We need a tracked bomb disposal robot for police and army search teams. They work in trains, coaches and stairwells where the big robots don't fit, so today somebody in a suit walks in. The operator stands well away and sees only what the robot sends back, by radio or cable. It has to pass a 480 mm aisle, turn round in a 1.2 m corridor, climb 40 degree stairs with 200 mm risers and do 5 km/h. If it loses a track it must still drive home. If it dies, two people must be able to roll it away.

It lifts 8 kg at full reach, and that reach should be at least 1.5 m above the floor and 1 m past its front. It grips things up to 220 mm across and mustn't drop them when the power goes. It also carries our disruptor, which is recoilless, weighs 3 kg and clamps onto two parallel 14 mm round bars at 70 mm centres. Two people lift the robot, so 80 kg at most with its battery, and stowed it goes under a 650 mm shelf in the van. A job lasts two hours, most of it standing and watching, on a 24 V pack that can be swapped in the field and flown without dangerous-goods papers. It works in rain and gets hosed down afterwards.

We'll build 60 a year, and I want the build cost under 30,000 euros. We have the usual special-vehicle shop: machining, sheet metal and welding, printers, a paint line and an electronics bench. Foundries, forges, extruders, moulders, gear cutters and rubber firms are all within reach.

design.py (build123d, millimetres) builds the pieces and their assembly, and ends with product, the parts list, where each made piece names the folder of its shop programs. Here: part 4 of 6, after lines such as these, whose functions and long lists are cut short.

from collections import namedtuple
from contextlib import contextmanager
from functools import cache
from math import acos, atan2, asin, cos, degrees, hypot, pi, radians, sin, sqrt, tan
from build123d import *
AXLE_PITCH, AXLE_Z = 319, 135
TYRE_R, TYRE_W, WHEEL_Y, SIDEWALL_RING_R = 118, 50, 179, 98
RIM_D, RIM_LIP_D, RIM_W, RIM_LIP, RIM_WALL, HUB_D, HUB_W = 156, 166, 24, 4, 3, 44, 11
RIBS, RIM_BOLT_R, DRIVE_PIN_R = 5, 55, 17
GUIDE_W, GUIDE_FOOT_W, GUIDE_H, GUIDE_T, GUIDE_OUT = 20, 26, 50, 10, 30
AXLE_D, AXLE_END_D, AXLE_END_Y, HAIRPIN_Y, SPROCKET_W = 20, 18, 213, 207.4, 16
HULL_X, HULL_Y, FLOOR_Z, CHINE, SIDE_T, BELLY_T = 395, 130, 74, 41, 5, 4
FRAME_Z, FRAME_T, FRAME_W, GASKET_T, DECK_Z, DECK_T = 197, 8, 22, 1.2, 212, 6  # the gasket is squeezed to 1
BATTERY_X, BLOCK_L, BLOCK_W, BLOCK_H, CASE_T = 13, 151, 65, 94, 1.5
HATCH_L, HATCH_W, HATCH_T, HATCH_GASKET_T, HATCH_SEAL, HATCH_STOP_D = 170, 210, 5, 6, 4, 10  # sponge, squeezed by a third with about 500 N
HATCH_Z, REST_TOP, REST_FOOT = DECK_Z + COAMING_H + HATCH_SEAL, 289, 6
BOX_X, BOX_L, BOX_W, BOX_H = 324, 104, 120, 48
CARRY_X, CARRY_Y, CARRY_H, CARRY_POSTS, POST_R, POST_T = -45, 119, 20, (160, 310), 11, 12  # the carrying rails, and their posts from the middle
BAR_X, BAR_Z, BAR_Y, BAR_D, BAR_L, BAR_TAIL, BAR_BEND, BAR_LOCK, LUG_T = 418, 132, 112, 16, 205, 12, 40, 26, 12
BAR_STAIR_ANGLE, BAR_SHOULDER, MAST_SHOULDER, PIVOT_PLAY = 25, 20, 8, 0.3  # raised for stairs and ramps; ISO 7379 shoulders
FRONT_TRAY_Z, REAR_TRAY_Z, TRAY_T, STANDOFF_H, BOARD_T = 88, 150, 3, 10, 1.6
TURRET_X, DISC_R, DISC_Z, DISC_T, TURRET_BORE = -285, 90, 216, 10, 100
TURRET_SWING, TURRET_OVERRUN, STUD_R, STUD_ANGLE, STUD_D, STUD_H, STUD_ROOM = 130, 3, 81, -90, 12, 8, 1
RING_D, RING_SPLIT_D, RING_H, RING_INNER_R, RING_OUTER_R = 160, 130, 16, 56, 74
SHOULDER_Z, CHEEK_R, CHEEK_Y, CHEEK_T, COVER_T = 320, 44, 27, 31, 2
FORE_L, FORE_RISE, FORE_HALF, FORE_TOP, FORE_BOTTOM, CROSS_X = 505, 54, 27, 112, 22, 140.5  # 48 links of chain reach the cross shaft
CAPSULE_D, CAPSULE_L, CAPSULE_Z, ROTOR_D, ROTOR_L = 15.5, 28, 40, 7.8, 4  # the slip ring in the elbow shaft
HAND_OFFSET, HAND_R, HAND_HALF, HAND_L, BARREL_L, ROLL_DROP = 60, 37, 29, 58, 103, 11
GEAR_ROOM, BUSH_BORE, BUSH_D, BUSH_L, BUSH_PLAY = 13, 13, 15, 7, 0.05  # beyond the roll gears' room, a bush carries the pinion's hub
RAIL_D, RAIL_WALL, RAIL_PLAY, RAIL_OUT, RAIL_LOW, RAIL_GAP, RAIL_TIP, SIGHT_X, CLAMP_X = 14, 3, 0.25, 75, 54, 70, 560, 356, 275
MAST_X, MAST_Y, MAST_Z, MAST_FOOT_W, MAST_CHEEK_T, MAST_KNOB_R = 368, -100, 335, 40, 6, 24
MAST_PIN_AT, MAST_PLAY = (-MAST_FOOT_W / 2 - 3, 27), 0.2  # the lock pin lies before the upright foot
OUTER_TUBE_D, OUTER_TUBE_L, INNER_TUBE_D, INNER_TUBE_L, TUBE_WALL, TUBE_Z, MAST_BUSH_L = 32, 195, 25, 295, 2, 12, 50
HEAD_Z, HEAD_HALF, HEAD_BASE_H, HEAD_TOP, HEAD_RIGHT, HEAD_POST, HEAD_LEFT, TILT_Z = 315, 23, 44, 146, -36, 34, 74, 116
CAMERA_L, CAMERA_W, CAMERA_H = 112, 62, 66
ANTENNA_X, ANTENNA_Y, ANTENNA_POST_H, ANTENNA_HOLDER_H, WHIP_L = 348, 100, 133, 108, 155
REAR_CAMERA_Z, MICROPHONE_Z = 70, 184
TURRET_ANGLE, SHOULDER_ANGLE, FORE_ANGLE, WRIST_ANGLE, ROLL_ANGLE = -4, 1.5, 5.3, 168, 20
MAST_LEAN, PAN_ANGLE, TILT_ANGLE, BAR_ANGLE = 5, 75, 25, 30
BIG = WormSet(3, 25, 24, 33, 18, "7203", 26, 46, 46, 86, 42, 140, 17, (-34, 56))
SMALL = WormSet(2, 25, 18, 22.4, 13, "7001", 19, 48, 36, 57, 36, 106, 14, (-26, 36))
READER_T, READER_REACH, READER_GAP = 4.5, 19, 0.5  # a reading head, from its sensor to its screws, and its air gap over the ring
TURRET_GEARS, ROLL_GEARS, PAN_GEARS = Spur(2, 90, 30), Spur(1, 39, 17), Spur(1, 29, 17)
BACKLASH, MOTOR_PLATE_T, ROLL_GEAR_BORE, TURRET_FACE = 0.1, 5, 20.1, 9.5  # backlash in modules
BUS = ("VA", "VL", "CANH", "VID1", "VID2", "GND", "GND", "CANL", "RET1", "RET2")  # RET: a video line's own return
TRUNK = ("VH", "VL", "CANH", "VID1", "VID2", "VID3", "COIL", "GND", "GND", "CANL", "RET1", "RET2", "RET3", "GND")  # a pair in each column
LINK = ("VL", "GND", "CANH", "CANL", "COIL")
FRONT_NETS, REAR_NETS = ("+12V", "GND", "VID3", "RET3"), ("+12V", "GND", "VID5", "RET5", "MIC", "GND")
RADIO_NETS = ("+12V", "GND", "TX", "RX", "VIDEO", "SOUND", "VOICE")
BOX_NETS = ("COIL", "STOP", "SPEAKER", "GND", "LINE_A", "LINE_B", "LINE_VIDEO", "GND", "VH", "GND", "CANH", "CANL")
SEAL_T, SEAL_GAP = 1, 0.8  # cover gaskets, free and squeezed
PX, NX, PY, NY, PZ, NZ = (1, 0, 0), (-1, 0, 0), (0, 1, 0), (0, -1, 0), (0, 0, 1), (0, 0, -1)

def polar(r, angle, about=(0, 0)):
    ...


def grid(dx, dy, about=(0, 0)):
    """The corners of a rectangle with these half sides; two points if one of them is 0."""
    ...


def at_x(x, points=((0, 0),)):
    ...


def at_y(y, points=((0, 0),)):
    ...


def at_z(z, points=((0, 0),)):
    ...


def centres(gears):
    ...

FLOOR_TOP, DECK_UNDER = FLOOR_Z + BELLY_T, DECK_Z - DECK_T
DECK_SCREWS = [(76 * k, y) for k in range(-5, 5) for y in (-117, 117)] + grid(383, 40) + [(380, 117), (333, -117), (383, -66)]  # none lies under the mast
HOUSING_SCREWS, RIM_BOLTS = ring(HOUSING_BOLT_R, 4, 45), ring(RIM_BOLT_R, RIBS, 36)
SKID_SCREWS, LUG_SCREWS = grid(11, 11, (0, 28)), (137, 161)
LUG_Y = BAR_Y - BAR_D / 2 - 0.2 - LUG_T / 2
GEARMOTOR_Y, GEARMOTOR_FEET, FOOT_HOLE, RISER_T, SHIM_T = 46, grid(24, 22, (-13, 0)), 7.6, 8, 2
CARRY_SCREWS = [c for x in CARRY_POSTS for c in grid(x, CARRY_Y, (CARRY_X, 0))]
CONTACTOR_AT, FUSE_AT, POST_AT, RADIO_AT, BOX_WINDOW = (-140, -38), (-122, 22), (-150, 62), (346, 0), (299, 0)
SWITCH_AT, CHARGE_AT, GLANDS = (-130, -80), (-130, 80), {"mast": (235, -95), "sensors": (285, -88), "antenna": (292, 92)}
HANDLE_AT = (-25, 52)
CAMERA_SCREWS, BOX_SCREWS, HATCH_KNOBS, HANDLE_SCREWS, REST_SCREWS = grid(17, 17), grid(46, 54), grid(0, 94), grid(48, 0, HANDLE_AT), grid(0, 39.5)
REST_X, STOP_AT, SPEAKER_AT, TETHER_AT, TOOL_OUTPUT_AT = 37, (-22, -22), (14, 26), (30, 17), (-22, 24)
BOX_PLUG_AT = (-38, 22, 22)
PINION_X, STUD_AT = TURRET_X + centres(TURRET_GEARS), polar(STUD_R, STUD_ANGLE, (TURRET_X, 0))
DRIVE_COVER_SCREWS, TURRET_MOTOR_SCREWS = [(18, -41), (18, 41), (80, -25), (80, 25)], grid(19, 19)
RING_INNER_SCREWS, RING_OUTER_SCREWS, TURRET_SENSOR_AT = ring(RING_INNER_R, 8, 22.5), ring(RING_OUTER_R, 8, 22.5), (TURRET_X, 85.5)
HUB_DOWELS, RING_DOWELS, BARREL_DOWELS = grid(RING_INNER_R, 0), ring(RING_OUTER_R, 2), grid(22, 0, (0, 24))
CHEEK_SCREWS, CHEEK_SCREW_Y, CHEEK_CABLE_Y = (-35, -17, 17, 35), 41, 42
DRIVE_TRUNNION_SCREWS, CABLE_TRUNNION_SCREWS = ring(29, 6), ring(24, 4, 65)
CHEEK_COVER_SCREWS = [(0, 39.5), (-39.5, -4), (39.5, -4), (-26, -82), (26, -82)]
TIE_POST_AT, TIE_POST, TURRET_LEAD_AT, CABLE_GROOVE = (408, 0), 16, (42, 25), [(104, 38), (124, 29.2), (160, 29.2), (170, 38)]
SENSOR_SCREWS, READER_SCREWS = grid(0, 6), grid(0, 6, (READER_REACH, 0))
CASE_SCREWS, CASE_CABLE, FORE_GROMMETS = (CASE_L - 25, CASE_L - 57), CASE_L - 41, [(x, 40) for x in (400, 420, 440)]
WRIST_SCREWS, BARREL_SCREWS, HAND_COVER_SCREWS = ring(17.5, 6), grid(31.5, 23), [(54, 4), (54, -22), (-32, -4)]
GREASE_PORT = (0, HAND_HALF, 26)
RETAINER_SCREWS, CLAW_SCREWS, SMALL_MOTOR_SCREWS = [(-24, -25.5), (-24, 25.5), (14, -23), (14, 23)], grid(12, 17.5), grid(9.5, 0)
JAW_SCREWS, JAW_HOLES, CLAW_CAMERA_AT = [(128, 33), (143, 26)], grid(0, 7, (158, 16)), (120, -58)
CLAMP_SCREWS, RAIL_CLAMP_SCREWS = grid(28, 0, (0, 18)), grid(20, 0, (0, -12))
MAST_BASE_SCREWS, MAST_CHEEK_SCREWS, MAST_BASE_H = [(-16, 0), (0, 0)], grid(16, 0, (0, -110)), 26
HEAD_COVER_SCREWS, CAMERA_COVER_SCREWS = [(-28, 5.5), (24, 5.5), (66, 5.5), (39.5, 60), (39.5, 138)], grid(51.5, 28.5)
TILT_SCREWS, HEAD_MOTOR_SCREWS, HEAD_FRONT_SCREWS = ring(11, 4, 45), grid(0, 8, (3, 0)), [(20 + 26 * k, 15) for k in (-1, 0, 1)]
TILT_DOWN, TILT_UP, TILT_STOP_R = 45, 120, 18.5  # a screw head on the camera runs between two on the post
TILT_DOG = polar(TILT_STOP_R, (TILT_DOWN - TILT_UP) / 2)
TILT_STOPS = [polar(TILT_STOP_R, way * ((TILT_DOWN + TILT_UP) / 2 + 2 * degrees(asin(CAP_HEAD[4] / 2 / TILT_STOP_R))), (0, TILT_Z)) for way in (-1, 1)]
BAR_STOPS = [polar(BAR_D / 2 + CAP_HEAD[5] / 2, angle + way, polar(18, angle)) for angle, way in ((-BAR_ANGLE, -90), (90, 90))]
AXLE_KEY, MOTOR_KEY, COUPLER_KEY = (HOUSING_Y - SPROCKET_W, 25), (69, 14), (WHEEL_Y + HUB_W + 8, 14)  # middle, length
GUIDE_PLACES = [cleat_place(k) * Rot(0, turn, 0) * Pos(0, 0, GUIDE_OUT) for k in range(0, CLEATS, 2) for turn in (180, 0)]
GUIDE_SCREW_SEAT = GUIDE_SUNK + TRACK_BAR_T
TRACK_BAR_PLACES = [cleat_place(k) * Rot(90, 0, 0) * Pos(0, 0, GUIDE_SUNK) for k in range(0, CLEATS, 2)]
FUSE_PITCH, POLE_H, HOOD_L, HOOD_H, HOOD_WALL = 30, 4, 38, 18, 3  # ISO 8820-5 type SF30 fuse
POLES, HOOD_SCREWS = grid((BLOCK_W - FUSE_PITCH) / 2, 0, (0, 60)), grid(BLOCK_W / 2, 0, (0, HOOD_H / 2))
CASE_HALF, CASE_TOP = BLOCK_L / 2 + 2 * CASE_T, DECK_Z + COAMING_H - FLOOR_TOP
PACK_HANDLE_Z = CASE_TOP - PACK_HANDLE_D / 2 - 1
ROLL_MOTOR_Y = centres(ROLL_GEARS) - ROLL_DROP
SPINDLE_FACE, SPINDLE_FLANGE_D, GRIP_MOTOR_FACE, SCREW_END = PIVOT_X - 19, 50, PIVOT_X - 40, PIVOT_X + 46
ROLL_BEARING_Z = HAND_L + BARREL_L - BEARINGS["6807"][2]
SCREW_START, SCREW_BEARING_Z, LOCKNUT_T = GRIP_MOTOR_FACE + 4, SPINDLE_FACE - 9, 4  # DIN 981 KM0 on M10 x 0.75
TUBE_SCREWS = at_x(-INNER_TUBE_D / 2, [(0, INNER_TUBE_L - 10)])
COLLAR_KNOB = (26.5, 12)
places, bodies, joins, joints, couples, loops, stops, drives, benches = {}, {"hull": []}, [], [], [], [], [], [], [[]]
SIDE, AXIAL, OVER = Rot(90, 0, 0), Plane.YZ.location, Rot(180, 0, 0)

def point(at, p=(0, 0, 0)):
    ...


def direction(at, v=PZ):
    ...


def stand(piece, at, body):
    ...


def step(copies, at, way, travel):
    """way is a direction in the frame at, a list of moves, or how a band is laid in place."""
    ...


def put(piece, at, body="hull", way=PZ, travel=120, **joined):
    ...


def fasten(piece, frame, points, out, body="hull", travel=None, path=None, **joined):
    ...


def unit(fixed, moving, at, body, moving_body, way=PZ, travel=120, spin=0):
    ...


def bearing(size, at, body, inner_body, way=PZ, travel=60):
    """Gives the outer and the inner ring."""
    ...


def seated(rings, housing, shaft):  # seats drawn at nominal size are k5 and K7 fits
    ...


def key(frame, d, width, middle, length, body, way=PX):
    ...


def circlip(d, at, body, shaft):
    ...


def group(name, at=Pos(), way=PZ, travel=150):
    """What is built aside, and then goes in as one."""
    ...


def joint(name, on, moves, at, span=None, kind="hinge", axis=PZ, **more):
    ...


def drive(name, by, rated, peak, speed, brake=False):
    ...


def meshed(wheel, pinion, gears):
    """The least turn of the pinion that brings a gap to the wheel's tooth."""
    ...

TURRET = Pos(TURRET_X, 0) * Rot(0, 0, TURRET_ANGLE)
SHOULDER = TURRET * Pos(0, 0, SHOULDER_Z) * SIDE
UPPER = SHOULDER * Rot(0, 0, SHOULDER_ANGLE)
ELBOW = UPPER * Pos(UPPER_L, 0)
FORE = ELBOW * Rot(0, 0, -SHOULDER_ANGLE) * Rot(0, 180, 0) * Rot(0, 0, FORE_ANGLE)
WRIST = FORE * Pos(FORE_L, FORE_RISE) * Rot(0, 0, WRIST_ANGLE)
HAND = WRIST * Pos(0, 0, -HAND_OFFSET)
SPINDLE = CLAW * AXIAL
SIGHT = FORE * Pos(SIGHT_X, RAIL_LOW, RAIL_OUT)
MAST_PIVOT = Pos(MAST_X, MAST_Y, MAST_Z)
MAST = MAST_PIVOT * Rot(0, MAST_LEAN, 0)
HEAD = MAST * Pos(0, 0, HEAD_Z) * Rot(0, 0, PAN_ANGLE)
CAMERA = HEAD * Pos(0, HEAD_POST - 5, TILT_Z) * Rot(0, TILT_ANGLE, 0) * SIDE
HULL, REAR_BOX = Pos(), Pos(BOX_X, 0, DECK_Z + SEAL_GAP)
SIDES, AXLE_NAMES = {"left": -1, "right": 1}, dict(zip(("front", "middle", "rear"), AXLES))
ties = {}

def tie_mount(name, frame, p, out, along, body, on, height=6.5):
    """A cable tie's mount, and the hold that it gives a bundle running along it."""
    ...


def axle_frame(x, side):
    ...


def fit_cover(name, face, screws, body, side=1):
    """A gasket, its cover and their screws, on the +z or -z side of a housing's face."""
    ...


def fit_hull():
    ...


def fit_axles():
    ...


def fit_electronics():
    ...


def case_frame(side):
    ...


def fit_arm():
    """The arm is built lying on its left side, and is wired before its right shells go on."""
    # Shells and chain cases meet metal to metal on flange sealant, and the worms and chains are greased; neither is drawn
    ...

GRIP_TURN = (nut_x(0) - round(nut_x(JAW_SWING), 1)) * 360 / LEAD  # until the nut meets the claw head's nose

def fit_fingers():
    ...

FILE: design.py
def fit_hand():
    put("Wrist spacer", WRIST * Pos(0, 0, 25), "hand")
    with group("claw camera", WRIST):
        put("Camera bracket", WRIST * Pos(0, 0, 29), "hand")
        put("Arm camera", WRIST * Pos(*CLAW_CAMERA_AT, 29), "hand", NZ)
        fasten("Button screw M3x10", WRIST, at_z(33, grid(0, 6, CLAW_CAMERA_AT)), PZ, "hand")
    put("Wrist nut", WRIST * Pos(0, 0, 33), "hand")
    put("Grommet", WRIST * Pos(0, 0, 41), "hand", press="Wrist shaft-1")
    ties["bracket"] = {"tie": "Camera bracket-1", "at": point(WRIST, (26, -32, 35)), "along": direction(WRIST, (0.8, -0.6, 0))}
    housing = put("Wrist housing", HAND, "hand", NZ)
    fasten("Button screw M5x12", HAND, at_z(HAND_HALF - 10, WRIST_SCREWS), NZ, "hand")
    fasten("Shell dowel", HAND, at_x(HAND_L - 6, BARREL_DOWELS), PX, "hand", 20, press=housing)
    cushion, = fasten("Slip ring grommet", HAND, [(HAND_L - 8, -ROLL_DROP, 0)], NX, "hand", 12, press=housing)  # the slip ring floats in it, and slides out with the claw
    motor_at, barrel_at = HAND * Pos(HAND_L - 8, ROLL_MOTOR_Y) * AXIAL, HAND * Pos(HAND_L, 0) * AXIAL
    spin = meshed(SPINDLE, motor_at, ROLL_GEARS)
    motor = unit("Roll gearmotor", "Roll motor shaft", motor_at, "hand", "roll pinion", NY, 80, spin)
    fasten("Button screw M3x12", motor_at, at_z(8, SMALL_MOTOR_SCREWS), PZ, "hand")
    pinion = put("Roll pinion", motor_at * Rot(0, 0, spin) * Pos(0, 0, 10.5), "roll pinion", travel=40)
    fasten("Roll pin", motor_at * Rot(0, 0, spin), [(6, 0, 23)], PX, "roll pinion", 15, press=pinion)
    joint("claw roll", "hand", "claw", SPINDLE * Pos(0, 0, HAND_L + BARREL_L), after={"wrist": -90})
    joint("roll pinion", "hand", "roll pinion", motor_at)
    joint("jaws", "claw", "lead screw", SPINDLE * Pos(0, 0, SPINDLE_FACE), [0, GRIP_TURN])
    with group("claw", barrel_at, PZ, 40):
        barrel = put("Roll barrel", barrel_at, "hand")
        fasten("Button screw M3x6", barrel_at, [GREASE_PORT], PY, "hand")
        put("Pinion bush", barrel_at * Pos(ROLL_MOTOR_Y, 0, GEAR_ROOM), "hand", NZ, 30, press=barrel)
        seated(bearing("6804", SPINDLE * Pos(0, 0, HAND_L + 15), "hand", "claw", PZ, 110), barrel, "Roll spindle-1")
        with group("roll spindle", SPINDLE):
            spindle = put("Roll spindle", SPINDLE, "claw")
            put("Bearing retainer", barrel_at * Pos(0, 0, BARREL_L), "hand", NZ)
            seated(bearing("6807", SPINDLE * Pos(0, 0, ROLL_BEARING_Z), "hand", "claw", NZ, 110), barrel, spindle)
            circlip(35, SPINDLE * Pos(0, 0, ROLL_BEARING_Z) * OVER, "claw", spindle)
        fasten("Flat screw M3x8", barrel_at, at_z(BARREL_L + 2.5, RETAINER_SCREWS), PZ, "hand", 25)
        key(SPINDLE, 20, 4, HAND_L + 9, 8, "claw", [(3, 0, 0), (0, 0, -30)])
        gear = put("Roll gear", SPINDLE * Pos(0, 0, HAND_L + 3), "claw", NZ)
        circlip(20, SPINDLE * Pos(0, 0, HAND_L + 3) * OVER, "claw", spindle)
        case, rotor = unit("Slip ring case", "Slip ring rotor", SPINDLE * Pos(0, 0, HAND_L), "hand", "claw", NZ)
        joins.extend([[case, cushion, "press"], [rotor, spindle, "glue"]])
        with group("grip drive", SPINDLE):
            cup = put("Screw housing", SPINDLE, "claw")
            grip = unit("Grip gearmotor", "Grip motor shaft", SPINDLE * Pos(0, 0, GRIP_MOTOR_FACE), "claw", "lead screw", NZ)
            fasten("Button screw M3x8", SPINDLE, at_z(GRIP_MOTOR_FACE + 3, SMALL_MOTOR_SCREWS), PZ, "claw")
            put("Thrust ring", SPINDLE * Pos(0, 0, GRIP_MOTOR_FACE + 3), "claw")
            with group("lead screw", SPINDLE):
                screw = put("Lead screw", SPINDLE, "lead screw")
                seated(bearing("3000", SPINDLE * Pos(0, 0, SCREW_BEARING_Z), "claw", "lead screw", NZ), cup, screw)
                put("Screw locknut", SPINDLE * Pos(0, 0, SCREW_BEARING_Z) * OVER, "lead screw", PZ, 30)
        put("Claw head", SPINDLE, "claw")
        fasten("Cap screw M4x14", SPINDLE, at_z(SPINDLE_FACE + 8, CLAW_SCREWS), PZ, "claw")
    fasten("Cap screw M4x50", barrel_at, at_z(42, BARREL_SCREWS), PZ, "hand", 118)
    fit_fingers()
    couples.append({"follows": "roll pinion", "drive": "claw roll", "ratio": -ROLL_GEARS.wheel / ROLL_GEARS.pinion, "between": [pinion, gear]})
    drive("claw roll", motor, 10, 15, 72, True)
    drive("jaws", grip, 3, 4.5, 330)
    fit_cover("Wrist", HAND * Pos(0, 0, COVER_T - HAND_HALF), HAND_COVER_SCREWS, "hand", -1)


def fit_tool_bracket():
    at = FORE * Pos(CLAMP_X, RAIL_LOW, FORE_HALF)
    put("Tool clamp", at, "forearm")
    fasten("Cap screw M6x20", at, at_z(10, CLAMP_SCREWS), PZ, "forearm", 80)
    with group("sight", FORE, PX, 160):
        put("Sight plate", SIGHT * Pos(0, 0, 11), "forearm")
        for k, piece in enumerate(("Lower rail", "Upper rail")):
            block = SIGHT * Pos(0, k * RAIL_GAP) * Rot(0, 0, 180 * k)
            clamp = put("Rail clamp", block, "forearm", NZ)
            fasten("Button screw M4x10", block, at_z(14, RAIL_CLAMP_SCREWS), PZ, "forearm")
            put("Pointing laser", SIGHT * Pos(30, (15, RAIL_GAP - 15)[k]) * AXIAL, "forearm", glue=clamp)
            tip = FORE * Pos(RAIL_TIP, RAIL_LOW + k * RAIL_GAP, RAIL_OUT) * AXIAL
            put("Rail cap", tip, "forearm", press=put(piece, tip, "forearm", travel=220))
            fasten("Set screw M6x10", block, at_y(-17), NY, "forearm")
            fasten("Button screw M4x10", block, at_z(-12), NZ, "forearm")  # its end stands in the rail as a pin
        put("Arm camera", SIGHT * Pos(0, RAIL_GAP / 2, 11), "forearm", NZ)
        fasten("Button screw M3x8", SIGHT, at_z(14, grid(0, 6, (0, RAIL_GAP / 2))), PZ, "forearm")
    for x in (-22, 22):
        put("Wing screw", at * Pos(x, -16 - RAIL_D / 2, RAIL_OUT - FORE_HALF) * SIDE, "forearm", travel=30)
    fasten("Button screw M4x12", at, at_z(RAIL_OUT - FORE_HALF + 14), PZ, "forearm")  # pins the lower rail


def fit_turret():
    for side in (-1, 1):
        at = SHOULDER * Rot(0, 90 - 90 * side, 0) * Pos(0, 0, CHEEK_Y)
        put("Cable cheek" if side > 0 else "Cheek", at, "turret", travel=60)
    fasten("Cap screw M6x16", SHOULDER, at_z(-CHEEK_Y - 17, DRIVE_TRUNNION_SCREWS), NZ, "turret")
    tie_mount("cheek", SHOULDER, (0, -62, CHEEK_Y + 5), PZ, PY, "turret", "Cable cheek-1")
    put("Turret disc", TURRET * Pos(0, 0, DISC_Z), "turret", NZ)
    fasten("Flat screw M6x20", TURRET, [(x, side * CHEEK_SCREW_Y, DISC_Z) for x in CHEEK_SCREWS for side in (-1, 1)], NZ, "turret")
    dowels = fasten("Shell dowel", TURRET, at_z(DISC_Z + 6, HUB_DOWELS), NZ, "turret", 20, press="Turret disc-1")
    hub = put("Turret hub", TURRET * Pos(0, 0, DECK_UNDER - 1), "turret", NZ, press=dowels)
    put("Turret seal", TURRET * Pos(0, 0, DECK_Z), "turret", NZ, press=hub)


def fit_deck():
    put("Deck gasket", Pos(0, 0, FRAME_Z + FRAME_T))
    joint("turret", "hull", "turret", TURRET * Pos(0, 0, DECK_UNDER), [-TURRET_SWING - TURRET_ANGLE, TURRET_SWING - TURRET_ANGLE])
    gear_z, motor_at = DECK_UNDER - RING_H - 11, Pos(PINION_X, 0, DECK_Z) * OVER
    with group("deck"):
        deck = put("Deck", Pos(0, 0, DECK_UNDER))
        put("Coaming", Pos(BATTERY_X, 0, DECK_Z), weld=deck)
        fasten("Ring dowel", Pos(TURRET_X, 0), at_z(DECK_Z, RING_DOWELS), NZ, travel=20, press=deck)
        put("Turret stud", Pos(*STUD_AT, DECK_Z))
        fasten("Flat screw M6x12", HULL, at_z(DECK_UNDER, [STUD_AT]), NZ)
        unit("Slewing ring outer", "Slewing ring inner", Pos(TURRET_X, 0, DECK_UNDER - RING_H), "hull", "turret", NZ, spin=TURRET_ANGLE)
        fasten("Cap screw M5x16", Pos(TURRET_X, 0), at_z(DECK_UNDER - 10, RING_OUTER_SCREWS), NZ)
        sensor = Pos(*TURRET_SENSOR_AT, DECK_UNDER) * OVER * Rot(0, 0, 90)
        put("Angle sensor", sensor)
        fasten("Button screw M3x12", sensor, at_z(-DECK_T, SENSOR_SCREWS), NZ)
        put("Main switch", Pos(*SWITCH_AT, DECK_Z))
        fasten("Button screw M4x10", HULL, at_z(DECK_Z + 4, grid(24, 0, SWITCH_AT)), PZ)
        put("Charging socket", Pos(*CHARGE_AT, DECK_Z), travel=30)
        for x, y in CARRY_SCREWS:
            put("Carry post", Pos(x, y, DECK_Z + CARRY_H) * AXIAL, way=PY)
            fasten("Flat screw M5x14", HULL, [(x, y, DECK_UNDER)], NZ)
        put("Radio", Pos(*RADIO_AT, DECK_UNDER), way=NZ)
        fasten("Button screw M3x10", Pos(*RADIO_AT), at_z(DECK_Z, grid(0, 30, (-12, 0))), PZ)
        fasten("Gland", HULL, at_z(DECK_Z, [GLANDS["mast"], GLANDS["sensors"]]), PZ, travel=30)
        put("Coax gland", Pos(*GLANDS["antenna"], DECK_Z), travel=30)
        put("Deck grommet", Pos(PINION_X, 0, DECK_Z) * Pos(*TURRET_LEAD_AT), press=deck)
        spin = meshed(TURRET, motor_at, TURRET_GEARS)
        motor = unit("Turret gearmotor", "Turret motor shaft", motor_at, "hull", "turret pinion", NZ, spin=spin)
        fasten("Cap screw M5x14", motor_at, at_z(DECK_T, TURRET_MOTOR_SCREWS), PZ)
        pinion_at = Pos(PINION_X, 0, gear_z - 1) * Rot(0, 0, -spin)
        pinion = put("Turret pinion", pinion_at, "turret pinion", NZ)
        fasten("Set screw M6x6", pinion_at, [(13.5, 0, 18)], PX, "turret pinion")
        put("Drive gasket", Pos(PINION_X, 0, DECK_Z))
        put("Drive cover", Pos(PINION_X, 0, DECK_Z + SEAL_GAP))
        fasten("Cap screw M4x30", Pos(PINION_X, 0, DECK_Z + SEAL_GAP), at_z(24, DRIVE_COVER_SCREWS), PZ)
        with group("arm"):
            fit_arm()
            fit_hand()
            fit_tool_bracket()
            fit_turret()
        with group("turret gear", HULL, NZ):
            gear = put("Turret gear", TURRET * Pos(0, 0, gear_z), "turret")
            put("Turret magnet", TURRET * Pos(0, 0, gear_z + TURRET_FACE), "turret", glue=gear)
        fasten("Cap screw M5x45", TURRET, at_z(gear_z, RING_INNER_SCREWS), NZ, "turret")
        for side in (-1, 1):
            fit_cover("Cheek", SHOULDER * Rot(0, 90 - 90 * side, 0) * Pos(0, 0, CHEEK_Y + CHEEK_T), CHEEK_COVER_SCREWS, "turret")
    fasten("Flat screw M5x14", HULL, at_z(DECK_Z, DECK_SCREWS), PZ)
    joint("turret pinion", "hull", "turret pinion", pinion_at)
    couples.append({"follows": "turret pinion", "drive": "turret", "ratio": -TURRET_GEARS.wheel / TURRET_GEARS.pinion, "between": [pinion, gear]})
    drive("turret", motor, 45, 75, 24)
    put("Box gasket", Pos(BOX_X, 0, DECK_Z))
    with group("rear box"):
        box = put("Rear box", REAR_BOX)
        put("Stop button", REAR_BOX * Pos(*STOP_AT, BOX_H))
        put("Stop button nut", REAR_BOX * Pos(*STOP_AT, BOX_H - 3) * OVER)
        put("Speaker", REAR_BOX * Pos(*SPEAKER_AT, BOX_H), glue=box)
        put("Tether socket", REAR_BOX * Pos(BOX_L / 2, *TETHER_AT) * AXIAL)
        put("Tool output module", REAR_BOX * Pos(BOX_L / 2, *TOOL_OUTPUT_AT) * AXIAL)
        fasten("Button screw M3x8", REAR_BOX, at_x(BOX_L / 2 + 3, grid(0, 16, TOOL_OUTPUT_AT)), PX)
        fasten("Vent", REAR_BOX, [(-BOX_L / 2, 25, 24)], NX, travel=20)
    fasten("Cap screw M4x30", REAR_BOX, at_z(24, BOX_SCREWS), PZ)


def fit_head():
    housing = put("Head housing", HEAD, "head")
    spindle_at, motor_at = HEAD * Rot(0, 0, 180), HEAD * Plane((0, centres(PAN_GEARS), 23), x_dir=PY, z_dir=NZ).location
    spin = meshed(spindle_at, motor_at, PAN_GEARS)
    pinion_at = motor_at * Rot(0, 0, spin) * Pos(0, 0, 11) * OVER
    with group("pan drive", HEAD, NX):
        motor = unit("Head gearmotor", "Head motor shaft", motor_at, "head", "pan pinion", spin=spin)
        pinion = put("Pan pinion", pinion_at, "pan pinion", NZ)
        fasten("Set screw M3x4", pinion_at, [(6.5, 0, 7)], PX, "pan pinion")
    fasten("Button screw M3x8", motor_at, at_z(-21, HEAD_MOTOR_SCREWS), NZ, "head")
    for z in (5, 0):
        seated(bearing("6803", HEAD * Pos(0, 0, z), "head", "mast top", NZ), housing, "Pan spindle-1")
    gear = put("Pan gear", spindle_at * Pos(0, 0, 12), "mast top", [(0, 0, 1), (0, 5, 0), (60, 0, 0)])
    with group("pan spindle", HEAD, NZ):
        spindle = put("Pan spindle", spindle_at, "mast top")
        case, rotor = unit("Slip ring case", "Slip ring rotor", HEAD * Pos(0, 0, 22), "mast top", "head")
        joins.extend([[case, spindle, "glue"], [rotor, housing, "glue"]])
    fasten("Set screw M3x4", spindle_at, [(12, 0, 19)], PX, "mast top")
    joint("pan", "mast top", "head", HEAD)
    joint("pan pinion", "head", "pan pinion", pinion_at)
    couples.append({"follows": "pan pinion", "drive": "pan", "ratio": PAN_GEARS.wheel / PAN_GEARS.pinion, "between": [pinion, gear]})
    drive("pan", motor, 1, 2, 85)
    shaft_at, motor_at = CAMERA * Rot(0, 180, 0), HEAD * Plane((0, HEAD_LEFT - 21, TILT_Z), x_dir=NZ, z_dir=NY).location
    motor = unit("Head gearmotor", "Tilt motor shaft", motor_at, "head", "camera", NY, spin=-90 - TILT_ANGLE)
    fasten("Button screw M3x8", motor_at, at_z(-21, HEAD_MOTOR_SCREWS), NZ, "head")
    with group("tilt shaft", shaft_at, NZ, 120):  # as it goes in, a 1 mm fork behind the flange pushes on the outer rings
        shaft = put("Tilt shaft", shaft_at, "camera")
        for z in (5, 10):
            seated(bearing("6801", shaft_at * Pos(0, 0, z), "head", "camera"), housing, shaft)
    fasten("Set screw M3x4", shaft_at, [(6.5, 0, 19.5)], PX, "camera")
    ends = fasten("Cap screw M4x6", HEAD, at_y(HEAD_POST, TILT_STOPS), NY, "head")
    fasten("Button screw M3x6", HEAD, at_x(HEAD_HALF, HEAD_FRONT_SCREWS), PX, "head")  # they close the holes for accessories
    with group("camera housing", CAMERA, PZ, 120):
        box = put("Camera housing", CAMERA, "camera")
        dog, = fasten("Cap screw M4x6", CAMERA, at_z(0, [TILT_DOG]), NZ, "camera")
    fasten("Flat screw M3x6", CAMERA, at_z(3, TILT_SCREWS), PZ, "camera")
    lens = CAMERA * Pos(0, 0, CAMERA_W / 2 - 1)
    put("Zoom camera", lens, "camera")
    fasten("Button screw M3x8", lens, at_y(-CAMERA_H / 2, grid(15, 0)), NY, "camera")
    put("Lamp ring", lens * Pos(CAMERA_L / 2, 0) * AXIAL, "camera", glue=box)
    put("Grommet", HEAD * Pos(0, HEAD_RIGHT, 33.5) * SIDE, "head", press=housing)
    cover = fit_cover("Camera", CAMERA * Pos(0, 0, CAMERA_W - COVER_T), CAMERA_COVER_SCREWS, "camera")
    put("Grommet", CAMERA * Pos(0, 0, CAMERA_W + SEAL_GAP), "camera", press=cover)
    fit_cover("Head", HEAD * Pos(COVER_T - HEAD_HALF, 0) * AXIAL, HEAD_COVER_SCREWS, "head", -1)
    span = [TILT_ANGLE - TILT_DOWN, TILT_ANGLE + TILT_UP]
    joint("tilt", "head", "camera", CAMERA, span)
    stops.extend({"joint": "tilt", "at": angle, "between": [dog, end]} for angle, end in zip(span, ends))
    drive("tilt", motor, 0.6, 1.2, 50)
    return spindle


def fit_mast():
    base, cheek, half, top = Pos(MAST_X, MAST_Y, DECK_Z), MAST_PIVOT * SIDE, MAST_FOOT_W / 2, TUBE_Z + OUTER_TUBE_L
    with group("mast bracket"):
        put("Mast base", base)
        for side in (-1, 1):
            plate = put("Mast cheek", cheek * Pos(0, 0, side * (half + MAST_CHEEK_T / 2) - MAST_CHEEK_T / 2), way=(0, 0, side))
            fasten("Cap screw M5x14", cheek, at_z(side * (half + MAST_CHEEK_T), MAST_CHEEK_SCREWS), (0, 0, side))
    fasten("Cap screw M6x20", base, at_z(MAST_BASE_H - 12, MAST_BASE_SCREWS), PZ)
    with group("mast", MAST):
        foot = put("Mast foot", MAST, "mast")
        outer = put("Outer tube", MAST * Pos(0, 0, TUBE_Z), "mast", glue=foot)
        for piece, z in (("Rear camera arm", REAR_CAMERA_Z - 6), ("Microphone arm", MICROPHONE_Z - 8)):
            put(piece, MAST * Pos(0, 0, z), "mast", travel=170, glue=outer)  # epoxy, as in the foot
        put("Drive camera", MAST * Pos(84, 0, REAR_CAMERA_Z) * AXIAL, "mast")
        fasten("Cap screw M4x14", MAST, at_y(30, grid(8, 0, (58, REAR_CAMERA_Z))), PY, "mast")
        put("Microphone", MAST * Pos(-52, 0, MICROPHONE_Z), "mast")
        with group("inner tube", MAST, PZ, 220):
            inner = put("Inner tube", MAST * Pos(0, 0, TUBE_Z), "mast top")
            bush = put("Mast bush", MAST * Pos(0, 0, TUBE_Z), "mast top", NZ, glue=inner)
        collar = put("Mast collar", MAST * Pos(0, 0, top), "mast", clamp=outer)
        fasten("Cap screw M6x20", MAST, [(COLLAR_KNOB[0], -11, top - COLLAR_KNOB[1])], NY, "mast")
        put("Long star knob", MAST * Pos(COLLAR_KNOB[0], -11, top + COLLAR_KNOB[1]) * SIDE, "mast")
        with group("head", MAST):
            joins.append([fit_head(), inner, "glue"])
        fasten("Button screw M3x6", MAST * Pos(0, 0, TUBE_Z), TUBE_SCREWS, NX, "mast top")
    for side in (-1, 1):
        fasten("Mast pivot screw", cheek, at_z(side * (half + MAST_CHEEK_T + PIVOT_PLAY)), (0, 0, side), "mast", 25)
    knob = put("Star knob", MAST * SIDE * Pos(MAST_KNOB_R, 0, half + MAST_CHEEK_T), "mast")
    fold, lift = 90 + MAST_LEAN, OUTER_TUBE_L - MAST_BUSH_L
    pin_at = MAST * SIDE * Pos(*MAST_PIN_AT, half + MAST_CHEEK_T)
    pin = put("Mast lock pin", pin_at, "mast pin", travel=70)
    joint("mast pin", "hull", "mast pin", pin_at, [0, 65], "slide", comes_out=True)
    joint("mast fold", "hull", "mast", cheek, [0, fold], holds_by=[pin, foot], after={"mast pin": 65, "turret": 20, "pan": 180 - PAN_ANGLE})
    joint("mast lift", "mast", "mast top", MAST * Pos(0, 0, top), [0, lift], "slide", holds_by=[collar, inner])
    stops.extend([{"joint": "mast fold", "at": at, "between": [knob, plate]} for at in (0, fold)])
    stops.extend([{"joint": "mast lift", "at": 0, "between": [inner, foot]}, {"joint": "mast lift", "at": lift, "between": [bush, collar]}])
    post = Pos(ANTENNA_X, ANTENNA_Y, DECK_Z) * SIDE
    holder = post * Pos(0, ANTENNA_POST_H - 10, -12)
    put("Antenna post", post, way=PY)
    fasten("Cap screw M5x14", post, at_y(8, grid(19, 0)), PY)
    put("Antenna holder", holder, way=NZ)
    put("Long star knob", holder * Pos(0, 0, -6) * OVER)
    fasten("Antenna", holder, [(-19, ANTENNA_HOLDER_H - 10, 0)], PY, travel=40)

def fit_bar():
    pivot = Pos(BAR_X, 0, BAR_Z)
    at, heads = pivot * Rot(0, BAR_ANGLE, 0), []
    for side in (1, -1):
        lug_at = pivot * Pos(0, side * LUG_Y) * SIDE
        put("Right bar lug" if side > 0 else "Bar lug", lug_at, way=PX)
        fasten("Cap screw M6x14", HULL, [(HULL_X - BELLY_T, side * LUG_Y, z) for z in LUG_SCREWS], NX, travel=50)
        heads = fasten("Cap screw M5x10", lug_at, at_z(-side * LUG_T / 2, BAR_STOPS), (0, 0, -side))
    with group("bar", at, PX):
        bar = put("Anti-tip bar", at, "bar")
        benches[-1].append({"put": [stand("Bar buffer", at * Pos(BAR_L, side * (BAR_Y - BAR_BEND - 13)) * SIDE, "bar") for side in (-1, 1)], "along": bar})
        joins.extend([copy, bar, "press"] for copy in benches[-1][-1]["put"])
    for side in (-1, 1):
        fasten("Bar pivot screw", at, at_y(side * (BAR_Y + BAR_D / 2 + PIVOT_PLAY)), (0, side, 0), travel=40)
    for name, side in SIDES.items():
        pin_at = at * Pos(BAR_LOCK, side * (LUG_Y - LUG_T / 2)) * Rot(90 * side, 0, 0)  # drawn inward, away from the track
        pin = put("Bar lock pin", pin_at, name + " bar pin")
        joint(name + " bar pin", "hull", name + " bar pin", pin_at, [0, 25], "slide", comes_out=True)
    joint("anti-tip bar", "hull", "bar", pivot * SIDE, [0, 90 + BAR_ANGLE], holds_by=[pin, bar], after={name + " bar pin": 25 for name in SIDES})
    stops.extend({"joint": "anti-tip bar", "at": angle, "between": [bar, head]} for angle, head in zip((0, 90 + BAR_ANGLE), heads))


def fit_battery():
    at = Pos(BATTERY_X, 0, FLOOR_TOP)
    with group("battery", HULL, PZ, 140):
        case = put("Battery case", at)
        for side in (-1, 1):
            put("Battery block", at * Pos(side * BLOCK_W / 2, 0, CASE_T), glue=case)  # foam tape
        top = at * Pos(0, 0, CASE_T + BLOCK_H)
        poles = top * Pos(0, POLES[0][1], POLE_H)
        put("Pack fuse", poles)
        fasten("Pole nut", poles, at_z(0.8, grid(FUSE_PITCH / 2, 0)) + at_z(1, grid(BLOCK_W - FUSE_PITCH / 2, 0)), PZ, travel=20)
        put("Pole hood", top)
        fasten("Button screw M4x10", top, at_y(CASE_HALF, HOOD_SCREWS), PY)
        put("Battery handle", at * Pos(0, 0, PACK_HANDLE_Z) * SIDE, way=PY)
        for side in (-1, 1):
            fasten("Button screw M4x10", at, [(0, side * CASE_HALF, PACK_HANDLE_Z)], (0, side, 0))


def fit_rails():
    for side in (-1, 1):
        put("Carry rail", Pos(CARRY_X, side * CARRY_Y, DECK_Z + CARRY_H - RAIL_PLAY / 2) * AXIAL, way=NZ, travel=650)
    fasten("Set screw M3x4", HULL, at_z(DECK_Z + CARRY_H + POST_R - RAIL_PLAY / 2, CARRY_SCREWS), PZ)


def fit_hatch():
    """On the finished robot, with its arm stowed: the hatch passes over the right track, and the arm rest under the elbow."""
    lid = Pos(BATTERY_X, 0, HATCH_Z)
    with group("hatch", HULL, [(0, 0, 53), (0, 330, 0)]):
        hatch = put("Hatch", lid)
        put("Handle", lid * Pos(*HANDLE_AT, HATCH_T))
        fasten("Flat screw M5x14", lid, at_z(0, HANDLE_SCREWS), NZ)
        put("Hatch gasket", lid * OVER, glue=hatch)
        fasten("Hatch stop", lid, at_z(0, HATCH_KNOBS), NZ, travel=20, glue=hatch)
    rest = lid * Pos(REST_X, 0, HATCH_T)
    put("Arm rest", rest, way=[(0, 0, 1), (68, 0, 0), (0, 0, -12), (115, 0, 0), (0, 0, 200)])
    fasten("Button screw M5x10", rest, at_z(REST_FOOT, REST_SCREWS), PZ, path=[(0, 0, 14), (183, 0, 0), (0, 0, 200)])
    for x, y in HATCH_KNOBS:
        put("Hatch knob", lid * Pos(x, y, HATCH_T), way=[(0, 0, 62), (0, 2 * y, 0)])


def fit_wheels():
    for side_name, side in SIDES.items():
        tyres = []
        for name, x in AXLE_NAMES.items():
            at, body = axle_frame(x, side) * Pos(0, 0, WHEEL_Y), f"{side_name} {name} wheel"
            with group(body, at):
                tyres.append(put("Lugged tyre" if name == "rear" else "Ribbed tyre", at, body))
                for flip in (HULL, OVER):
                    put("Rim half", at * flip, body, clamp=tyres[-1])
                fasten("Cap screw M6x14", at, at_z(-RIM_WALL, RIM_BOLTS), NZ, body)
                fasten("Lock nut M6", at, at_z(RIM_WALL, RIM_BOLTS), PZ, body, 30)
            key(axle_frame(x, side), AXLE_END_D, 6, *COUPLER_KEY, body, [(5, 0, 0), (0, 0, 40)])
            with group(body + " coupler", at):
                coupler = put("Coupler", at * Pos(0, 0, HUB_W), body)
                fasten("Drive pin", at, at_z(HUB_W + 7, grid(0, DRIVE_PIN_R)), NZ, body, 20, press=coupler)
            shaft = next(copy for copy in bodies[body] if "axle-" in copy.lower())
            put("Hairpin", at * Pos(0, 0, HAIRPIN_Y - WHEEL_Y), body, NY, 30, snap=shaft)
        at = Pos(0, side * WHEEL_Y, AXLE_Z) * SIDE
        with group(side_name + " track", HULL, (0, side, 0)):  # endless: it is pushed over the tyres while the front axle is let back
            carcass = put("Track carcass", at)
            bars = [put("Track bar", at * bar, travel=20, glue=carcass) for bar in TRACK_BAR_PLACES]
            put("Track", at, way="poured", overmould=[carcass, *bars])
        couples.append({"follows": f"{side_name} front wheel", "drive": f"{side_name} rear wheel", "between": tyres[::2], "belt": carcass})
        for pair in zip(GUIDE_PLACES[::2], GUIDE_PLACES[1::2]):
            for guide in pair:
                put("Track guide", at * guide, way=[(0, 0, GUIDE_T + 0.5), (0, -80, 0)])
            step([stand("Guide screw", at * guide * SIDE * Pos(0, 0, GUIDE_SCREW_SEAT), "hull") for guide in pair], at * pair[0], NY, 35)


@cache
def fit_robot():
    fit_hull()
    fit_bar()
    fit_axles()
    fit_electronics()
    fit_battery()
    fit_deck()
    fit_rails()
    fit_mast()
    fit_wheels()
    fit_hatch()


# Wiring

harnesses = []
COLOURS = {"GND": "black", "VB": "red", "VM": "orange", "VA": "orange", "VH": "orange", "VL": "red", "+12V": "red", "+3V3": "red", "CANH": "yellow", "CANL": "green"}
CORE_COLOURS = ("white", "brown", "green", "yellow", "grey", "pink", "blue", "red", "black", "violet",
                "grey-pink", "red-blue", "white-green", "brown-green")  # DIN 47100; in a paired cable each two in turn are twisted together
SENSOR_CABLE, CAMERA_CABLE, TRUNK_CABLE = ("3x0.14 screened cable", 3), ("4x0.14 screened cable, twisted in pairs", 3.6), ("14x0.25 screened cable, twisted in pairs", 6.6)
PAIR, VIDEO_PAIR, MOTOR_PAIR = ("2x0.08 twisted pair, PTFE robot cable", 1.6), ("2x0.08 screened twisted pair, PTFE robot cable", 2), ("2x0.14 twisted pair, PTFE robot cable", 1.9)
HEAVY, MOTOR_WIRE, POWER, SIGNAL, FINE = ("8 mm2 silicone", 44), ("AWG12 silicone", 26), ("AWG18 silicone", 5), ("AWG26 silicone", 0.8), ("AWG26 PTFE", 1.2)
RING_LEADS = (FINE, ("AWG18 PTFE", POWER[1]))


def socket(board, ref, threaded=False):
    return {"board": board, "ref": f"J{ref}", "keyed": "label and length", **({"fitted_in_place": True} if threaded else {})}


def lead(on, frame, p, out, by="lead", **more):
    return {"on": on, "by": by, "at": point(frame, p), "out": direction(frame, out), **more}


def lug(on, centre, offset, z, out, stud=PZ):
    return lead(on, Pos(*centre), (*offset, z), out, "ring M5", row=list(stud))


def stuck(by, on, frame, p, along):
    return {"by": by, "on": on, "at": point(frame, p), "along": direction(frame, along)}


def sealed(copy, z=0):
    """A grommet or gland that grips the bundle."""
    # The gaps between the wires are potted there; the potting isn't drawn
    piece, _, n = copy.rpartition("-")
    at = places[piece][int(n) - 1]
    return {"by": copy, "at": point(at, (0, 0, z)), "along": direction(at)}


def way(frame, *points):
    return [point(frame, p) for p in points]


def wires(nets, a, b, size=SIGNAL, thick=(), first=1, thick_size=POWER):
    """From the pins of a, counted from first, to those of b. thick: the pins that carry power."""
    return [[net, f"{a}.{first + k}", f"{b}.{k + 1}", f"{gauge} {COLOURS.get(net, ('white', 'blue', 'grey', 'violet', 'brown')[k % 5])}", amps]
            for k, net in enumerate(nets) for gauge, amps in [thick_size if k + 1 in thick else size]]


def motor_nets(n, brake=True):
    return (f"OUT{n}A", f"OUT{n}B", "VK", f"BRAKE{n}")[:4 if brake else 2]


def harness(name, after, ends, runs, wire_list, holds=None, **more):
    harnesses.append({"name": name, "after": after, "ends": ends, "holds": holds or {}, "runs": runs, "wires": wire_list, **more})


def braided(*via, **more):
    return {"via": list(via), "cover": "braid", **more}


def cord(name, after, a, b, run, nets, size=SIGNAL, thick=(), **holds):
    """A harness without branches; long bundles are braided. Holds that aren't given are tie mounts."""
    via = braided("a", *run, "b") if len(nets) > 2 and run[0] >= 80 else ["a", *run, "b"]
    harness(name, after, {"a": a, "b": b}, [via], wires(nets, "a", "b", size, thick), {h: holds.get(h) or ties[h] for h in run if isinstance(h, str)})


def cable(name, after, a, b, run, nets, kind, d, amps=0.3, pins=None, dressed=False, **holds):
    """The same with one jacketed cable, for video, bus and sensor lines that lie still. pins: those of its cores in turn."""
    cores = [[nets[pin - 1], str(pin), str(pin), colour, amps] for pin, colour in zip(pins or range(1, len(nets) + 1), CORE_COLOURS)]
    harness(name, after, {"a": a, "b": b}, [{"via": ["a", *run, "b"], "dressed": dressed}], [], {h: holds.get(h) or ties[h] for h in run if isinstance(h, str)},
            cables=[{"kind": kind, "d": d, "from": "a", "to": "b", "cores": cores}])


def columns(nets):
    """The pins of a plug with two rows, pair by pair."""
    row = len(nets) // 2
    return [(pin, pin + row) for pin in range(1, row + 1)]


def twisted(nets, a, a_pins, b, b_pins, size=PAIR, amps=0.1):
    """A twisted pair from two pins of a, whose nets these are, to two of b."""
    return {"kind": size[0], "d": size[1], "from": a, "to": b, "cores": [[nets[p - 1], str(p), str(q), colour, amps] for p, q, colour in zip(a_pins, b_pins, CORE_COLOURS)]}


def coil(frame, turns, start, radii, heights):
    """Points of a coil about the frame's axis, from the angle start and the first radius and height to the second."""
    steps = round(6 * abs(turns))
    return way(frame, *((*polar(radii[0] + (radii[1] - radii[0]) * f, start + 360 * turns * f), heights[0] + (heights[1] - heights[0]) * f) for f in (k / steps for k in range(steps + 1))))


def tied(*names):
    return {name: ties[name] for name in names}


def bus(name, after, a, b, runs, *holds, sizes=(SIGNAL, POWER), **taped):
    """A length of the arm bus: two rails with their grounds, and a twisted pair each for CAN and the two video lines."""
    power, logic, *signals = columns(BUS)
    rails = [w for pin, w in enumerate(wires(BUS, "a", "b", sizes[0], power, thick_size=sizes[1]), 1) if pin in power + logic]
    harness(name, after, {"a": a, "b": b}, runs, rails, {**tied(*holds), **taped}, cables=[twisted(BUS, "a", pins, "b", pins) for pins in signals])


def wire_supply():
    """Every wire that only the main fuse guards is of the heavy size."""
    tray, switch_z, after = FRONT_TRAY_Z + TRAY_T, DECK_Z - 24, "@battery"
    def pole(block, n, out=NY):
        return lead(f"Battery block-{block}", places["Battery block"][block - 1], (*POLES[n], BLOCK_H + POLE_H), out, "ring M5", row=list(PZ))
    def pack_plug(out, other):
        return {"by": "XT90", "at": [-32, -45, 184], "out": list(out), "row": list(PY), "mates": other}
    def pair(plus):
        return wires(["GND"], "plug", "minus", HEAVY) + wires([plus], "plug", "plus", HEAVY, first=2)
    harness("Pack lead", "Battery block-2", {"plug": pack_plug(PX, "Supply.plug"), "plus": pole(1, 0), "minus": pole(2, 1)},
            [["plug", 132, [8, -22, 184], [-30, 8, 182], [-37, 32, 180], "plus"], ["plug", 153, [48, -30, 182], [63, 30, 180], "minus"]], pair("PACK"))
    harness("Supply", after, {"plug": pack_plug(NX, "Pack lead.plug"), "plus": lug("Main fuse-1", FUSE_AT, (15, 0), tray + 16, NY), "minus": lug("Minus post-1", POST_AT, (0, 0), tray + 16, PX)},
            [["plug", 135, [-88, -45, 165], [-103, -18, 120], "plus"], ["plug", 205, [-78, -32, 168], [-72, 28, 125], [-100, 60, 110], "minus"]], pair("PACK"))
    cord("Fused feed", after, lug("Main fuse-1", FUSE_AT, (-15, 0), tray + 16, NX), lug("Main switch-1", SWITCH_AT, (10, 0), switch_z, PX, NZ),
         [225, [-170, 18, 125], [-150, 0, 150], [-110, -55, 140], [-85, -80, 160]], ["FUSED"], HEAVY)
    cord("Switched feed", after, lug("Main switch-1", SWITCH_AT, (-10, 0), switch_z, NX, NZ), lug("Contactor-1", CONTACTOR_AT, (0, -11), tray + 32, NY),
         [175, [-178, -76, 180], [-192, -56, 160], [-176, -48, 148], [-160, -70, 140], [-143, -76, 128]], ["VB"], HEAVY)
    harness("Track feed", after, {"plug": socket("Track driver-1", 1), "plus": lug("Contactor-1", CONTACTOR_AT, (0, 11), tray + 32, PY), "minus": lug("Minus post-1", POST_AT, (0, 0), tray + 17, NY)},
            [["plug", 180, [112, 12, 192], [100, 60, 197], [116, 98, 188], "right rear", 135, "right front"],
             {"via": ["right front", 188, [-90, 85, 184], [-125, 25, 140], "plus"], "dressed": True},
             ["right front", 185, [-92, 92, 178], [-130, 45, 150], [-148, 32, 124], "minus"]], pair("VM"), tied("right rear", "right front"))
    for net, pad, stud, run in (("VM", 1, lug("Contactor-1", CONTACTOR_AT, (0, 11), tray + 33, NX), [60, [-180, -27, 124]]),
                                ("VB", 6, lug("Contactor-1", CONTACTOR_AT, (0, -11), tray + 33, NX), [60, [-180, -49, 124]]),
                                ("GND", 7, lug("Minus post-1", POST_AT, (0, 0), tray + 18, NX), [115, [-198, 5, 128], [-182, 42, 118]])):
        cord(f"Board feed {net}", after, socket("Power board-1", pad), stud, run, [net], (HEAVY[0], 11.5))
    cord("Coil", after, socket("Power board-1", 4), lead("Contactor-1", Pos(*CONTACTOR_AT, tray), (-22, -16, 22), NX), [42, [-184, -60, 118]], ("VL", "COIL"))
    cord("Charging lead", after, socket("Power board-1", 8), lead("Charging socket-1", Pos(*CHARGE_AT, DECK_Z), (0, 0, -12), NZ, "solder"),
         [275, [-212, -45, 145], [-190, 30, 150], [-160, 70, 135], [-132, 76, 155]], ("CHARGE", "GND"), POWER)


def wire_hull():
    """The leads to the deck's rear end have slack enough to prop it open. With the pack out, a hand reaches the fuses and the front plugs through the hatch."""
    after = "@battery"
    cable("Front camera", after, socket("Power board-1", 5), lead("Drive camera-1", places["Drive camera"][0], (-22, -10, -30), NX), [150, [-275, -60, 122], [-345, -55, 135]], FRONT_NETS, *CAMERA_CABLE)
    cable("Trunk", after, socket("Power board-1", 3), socket("Controller-1", 1),
         [135, [-222, -76, 150], [-205, -95, 182], "left front", 120, "left middle", 100, "left hatch", 100, "left rear", 120, [185, -100, 190], [198, -68, 196]],
         TRUNK, *TRUNK_CABLE, 1.5, [pin for pins in columns(TRUNK) for pin in pins])
    bus("Hull bus", after, socket("Power board-1", 2), socket("Joint driver-1", 2), [braided("a", 130, [-245, -15, 138], [-208, 38, 138], "b")])
    cord("Turret motor", after, socket("Joint driver-1", 3, True), lead("Turret gearmotor-1", Pos(PINION_X, 0, DECK_Z), (25, 18, 32), PX),
         [240, [-210, 70, 138], [-160, 80, 150], [-128, 45, 170], *way(Pos(PINION_X, 0, DECK_Z), (*TURRET_LEAD_AT, -14), (*TURRET_LEAD_AT, 14))], motor_nets(1, False), ("AWG20 silicone", 2))
    cable("Turret sensor", after, socket("Joint driver-1", 5), lead("Angle sensor-1", Pos(*TURRET_SENSOR_AT, DECK_UNDER), (0, 5, -6), PY),
         [165, [-198, 40, 135], [-185, 80, 175], [-200, 110, 187], "sensor",
          85, [-254, 118, 183], [-263, 115, 175], [-272, 112, 173], [-281, 109, 177], [-285, 107, 186], [-285, 103, 195]], ("+3V3", "GND", "ANGLE1"), *SENSOR_CABLE, dressed=True)
    cord("Drive link", after, socket("Track driver-1", 6), socket("Controller-1", 2), [40, [185, 0, 184]], LINK)
    for n, (name, side) in enumerate(SIDES.items(), 1):
        motor, y = f"{name.title()} gearmotor-1", side * GEARMOTOR_Y
        tail = Pos(AXLE_PITCH - 208, y, AXLE_Z - 22)
        cord(f"{name.title()} track motor", "Controller-1", socket("Track driver-1", 1 + n), lead(motor, tail, (0, -8 * side, 0), NX),
             [150, [118, y - 8 * side, 200], [89, y - 8 * side, 165], [88, y - 8 * side, 130]], motor_nets(n, False), MOTOR_WIRE)
        cable(f"{name.title()} track brake", "Controller-1", socket("Track driver-1", 3 + n), lead(motor, tail, (0, 8 * side, 12), NX),
             [145, [148, 64 * side, 182], [100, 60 * side, 172], [89, 56 * side, 145]], ("VK", f"BRAKE{n}", "+3V3", "GND", f"A{n}", f"B{n}"), "6x0.14 cable", 3.8, 0.5)
    radio = Pos(*RADIO_AT, DECK_UNDER)
    cord("Radio", after, socket("Controller-1", 5), lead("Radio-1", radio, (-24, 20, -9), NX), [180, [245, 48, 190], [222, 30, 194], [250, 14, 198]], RADIO_NETS)
    harness("Antenna", after, {"a": lead("Radio-1", radio, (-8, 43, -10), PY, "SMA", fitted_in_place=True), "b": lead("Antenna-1", places["Antenna"][0], (0, 0, -13), NZ, "SMA", after="Antenna-1")},
            [["a", 100, [330, 82, 192], [305, 92, 186], "gland", 200, [298, 98, 290], [325, 112, 370], "b"]], [], {"gland": sealed("Coax gland-1", 8)},
            cables=[{"kind": "coax RG316", "d": 2.5, "from": "a", "to": "b"}])
    ends = {"stop": lead("Stop button-1", REAR_BOX, (*STOP_AT, BOX_H - 22), NZ), "speaker": lead("Speaker-1", REAR_BOX, (*SPEAKER_AT, BOX_H - 14), NZ),
            "tether": lead("Tether socket-1", REAR_BOX, (BOX_L / 2 - 10, *TETHER_AT), NX), "tools": lead("Tool output module-1", REAR_BOX, (BOX_L / 2 - 22, *TOOL_OUTPUT_AT), NX)}
    def box_plug(out, other):
        return {"by": "Micro-Fit 2x6", "at": point(REAR_BOX, BOX_PLUG_AT), "out": list(out), "row": list(PZ), "mates": other}
    # The box has a plug of its own. The lead to it lies in a loop under the deck's window, and draws 120 out of it.
    harness("Box lead", after, {"a": socket("Controller-1", 6), "b": box_plug(PY, "Rear box.plug")},
            [braided("a", 230, [264, -20, 194], [274, -50, 192], [290, -60, 192], [305, -48, 192], [306, -14, 198], [306, 10, 216], [308, 38, 228], [302, 49, 232], [290, 48, 234], "b", dressed=True)],
            wires(BOX_NETS, "a", "b"))
    harness("Rear box", "@rear box", {"plug": box_plug(NY, "Box lead.b"), **ends},
            [braided("plug", 45, [292, -26, 226], "fork"), braided("fork", 62, [328, -32, 222], [312, -42, 220], [303, -30, 222], "stop"), braided("fork", 70, [336, 2, 224], "speaker"),
             braided("fork", 85, [338, 20, 220], "tether"), braided("fork", 48, "tools")],
            [w for end, a, b in (("stop", 0, 2), ("speaker", 2, 4), ("tether", 4, 8), ("tools", 8, 12)) for w in wires(BOX_NETS[a:b], "plug", end, first=a + 1)],
            {"fork": {"at": point(REAR_BOX, (-10, -14, 9)), "along": list(PX)}})


def wire_arm():
    """The bus crosses the turret in a coil and the shoulder in a spiral, which open and close like clock springs, and the elbow through a slip ring."""
    def sensor(n, by="lead"):
        return lead(f"Arm sensor-{n}", places["Arm sensor"][n - 1], (READER_REACH + 5, 0, READER_T / 2), PX, by, row=direction(places["Arm sensor"][n - 1], PY))
    def tail(name, n, s, y, x=0):
        return lead(f"{name} gearmotor-{n}", places[f"{name} gearmotor"][n - 1], (x, y, s.motor_l), PZ)
    bus("Shoulder bus", "Joint driver-4", {**socket("Joint driver-1", 1, True), "after": "@battery"}, socket("Joint driver-4", 1),
        [braided("a", 110, [-318, 42, 134], [-336, 18, 112], "tray", 480, *coil(TURRET, 2, 10, (26, 30), (116, 182)), *way(TURRET, (0, -CHEEK_CABLE_Y, 218)), "cheek",
                 330, *coil(SHOULDER, -1, -130, (33, 16), (50, 50)), *way(SHOULDER, (-5, 3, 47), (-2, 0, 34)),
                 *way(UPPER, (8, 3, 18.5), (45, 16, 18)), "upper root", 140, *way(UPPER, (170, 24, 17)), "upper middle",
                 88, *way(UPPER, (246, 26, 10), (254, 21, -6), (258, 11, -16)), "b")], "tray", "cheek", "upper root", "upper middle")
    cord("Shoulder motor", "@upper arm left", socket("Joint driver-4", 4), tail("Shoulder", 1, BIG, 8, -12), [88, *way(UPPER, (282, -13, -16), (258, -10, -14))], motor_nets(2), POWER)
    cable("Shoulder sensor", "@upper arm left", socket("Joint driver-4", 6), sensor(1), [80, *way(UPPER, (266, 22, -10)), "near", 100, "far", 84], ("+3V3", "GND", "ANGLE2"), *SENSOR_CABLE,
          near=stuck("tape", "Upper arm right-1", UPPER, (215, 27, -21.3), PX), far=stuck("tape", "Upper arm right-1", UPPER, (118, 18, -21.3), PX))
    bus("Elbow feed", "@upper arm left", socket("Joint driver-4", 2, True), lead("Elbow ring case-1", ELBOW, (0, 0, CAPSULE_Z - CAPSULE_L), NZ),
        [["a", 60, *way(UPPER, (380, 2, -14), (392, 6, -4)), "upper end", 50, *way(ELBOW, (-12, 0, -2)), "b"]], "upper end", sizes=RING_LEADS)
    bus("Elbow bus", "@upper arm left", lead("Elbow ring rotor-1", ELBOW, (0, 0, CAPSULE_Z + ROTOR_L), PZ), socket("Joint driver-2", 1, True),
        [["a", 39, "fork"], braided("fork", 118, *way(case_frame(-1), (90, 0, 26), (104, 0, 21), (CASE_CABLE, 0, 6)), "entry", 51, *way(FORE, (CROSS_X, 29.2, -20)), "exit",
                 75, *way(FORE, (176, 41, -4), (180, 44, 8), (190, 50, 15)), "b")], sizes=RING_LEADS,
        fork=stuck("glue", "Rotor fork-1", case_frame(-1), (32, 0, 27.4), PX),
        entry=stuck("glue", "Forearm left-1", FORE, (117, 32.3, -19.3), (*polar(1, -24), 0)), exit=stuck("glue", "Forearm left-1", FORE, (165, 33.6, -19.3), (*polar(1, 41), 0)))
    after = "@wrist gearing"
    bus("Forearm bus", after, socket("Joint driver-2", 2), socket("Joint driver-3", 1), [["a", 52, *way(FORE, (323.5, 50, 15)), "b"]])
    cord("Elbow motor", after, socket("Joint driver-2", 4), tail("Forearm", 1, SMALL, 6), [140, *way(FORE, (245, 60, 16), (295, 62, 10), (319, 70, -2))], motor_nets(2), POWER)
    cord("Wrist motor", after, socket("Joint driver-2", 3), tail("Forearm", 2, SMALL, 6), [90, *way(FORE, (290, 66, 17), (320, 72, 14))], motor_nets(1), POWER)
    harness("Elbow sensor", after, {"a": socket("Joint driver-2", 6), "b": {**sensor(3, "JST GH 3"), "after": "Arm sensor-3"}},
            [{"via": ["a", 50, *way(FORE, (208, 37, 6), (202, 41, 19)), "shell", 168, *way(FORE, (170, 38, 20), (160, 29.5, 20), (124, 29.2, 20), (106, 38, 20)), *way(case_frame(1), (CASE_CABLE, 0, 8), (96, 0, 21)), "b"],
              "cover": "twisted", "dressed": True}], wires(("+3V3", "GND", "ANGLE2"), "a", "b", ("AWG26 PTFE", 0.1)), {"shell": stuck("tape", "Forearm right-1", FORE, (188, 42, 22.5), PX)})
    cord("Wrist sensor", after, socket("Joint driver-3", 5), sensor(2), [80, *way(FORE, (446, 42, 2), (436, 58, 6))], ("+3V3", "GND", "ANGLE1"))
    (sight_x, y), (camera_x, _), (hand_x, _) = FORE_GROMMETS
    harness("Sight", after, {"plug": socket("Joint driver-3", 8, True), "camera": lead("Arm camera-2", places["Arm camera"][1], (-25, 0, -18), NX),
                             **{f"laser {n}": lead(f"Pointing laser-{n}", places["Pointing laser"][n - 1], (0, 0, -62), NZ) for n in (1, 2)},
                             "splice": {"by": "splice", "body": "forearm", "at": point(SIGHT, (-12, RAIL_GAP / 2, -32)), "along": direction(SIGHT, PX)}},
            [["plug", 45, "seal"], ["fork", 32, "splice"], braided("seal", 115, *way(FORE, (sight_x - 10, y + 10, 44), (335, 85, 48)), "fork"),
             *(["fork", length, *way(SIGHT, (-52, v, -10)), end] for end, v, length in (("camera", RAIL_GAP / 2, 55), ("laser 1", 20, 70), ("laser 2", RAIL_GAP - 20, 60)))],
            wires(["+12V"], "plug", "splice", FINE) + [w for end in ("camera", "laser 1", "laser 2") for w in wires(["+12V"], "splice", end, ("AWG26 PTFE", 0.2))]
            + [[net, f"plug.{pin}", to, "AWG26 PTFE " + colour, 0.2] for net, pin, to, colour in (("GND", 2, "camera.2", "black"), ("LASER", 5, "laser 1.2", "blue"), ("LASER", 5, "laser 2.2", "blue"))],
            {"seal": sealed("Grommet-1"), "fork": {"at": point(SIGHT, (-38, RAIL_GAP / 2, -24)), "along": direction(SIGHT, NX)}},
            cables=[twisted(("+12V", "GND", "VID2", "RET2"), "plug", (3, 4), "camera", (3, 4))])
    harness("Claw camera", after, {"a": socket("Joint driver-3", 7, True), "b": lead("Arm camera-1", places["Arm camera"][0], (-25, -6, -6), NX)},
            [["a", 40, "seal"], braided("seal", 165, *way(FORE, (camera_x + 15, y + 14, 55), (FORE_L - 10, FORE_RISE + 8, 62)), "bracket", 100, *way(WRIST, (66, -58, 37)), "b")],
            wires(("+12V", "GND", "VID1", "RET1"), "a", "b", FINE), {"seal": sealed("Grommet-2"), **tied("bracket")})
    harness("Hand", after, {"roll": socket("Joint driver-3", 3, True), "grip": socket("Joint driver-3", 4, True), "motor": lead("Roll gearmotor-1", places["Roll gearmotor"][0], (-8, 0, -66.5), NX),
                            "ring": lead("Slip ring case-1", SPINDLE, (0, 0, HAND_L - 18), NZ)},
            [["roll", 50, "seal"], ["grip", 100, *way(FORE, (385, 60, 14), (428, 46, 10)), "seal"],
             braided("seal", 135, *way(FORE, (hand_x + 12, y + 2, 66), (FORE_L - 15, FORE_RISE - 4, 70)), "shaft"),
             braided("shaft", 85, "fork"), ["fork", 52, *way(HAND, (-4, -8, 6), (-16, -8, 0)), "motor"], ["fork", 80, *way(HAND, (8, -7, 8)), "ring"]],
            wires(motor_nets(1), "roll", "motor", FINE) + wires(motor_nets(2, False), "grip", "ring", FINE),
            {"seal": sealed("Grommet-3"), "shaft": sealed("Grommet-4"), "fork": {"at": point(WRIST, (0, 0, -42)), "along": direction(WRIST)}})
    # Drawn out, the lead stands 50 before the spindle's mouth, where it is soldered; it coils up behind the motor as that goes in.
    cord("Grip motor", "Slip ring rotor-1", lead("Slip ring rotor-1", SPINDLE, (0, 0, HAND_L + 6), PZ), lead("Grip gearmotor-1", SPINDLE, (0, 0, GRIP_MOTOR_FACE - 54), NZ, "solder"),
         [160, *coil(SPINDLE, 2.5, 0, (8.5, 8.5), (HAND_L + 19, GRIP_MOTOR_FACE - 62))], motor_nets(2, False), FINE)
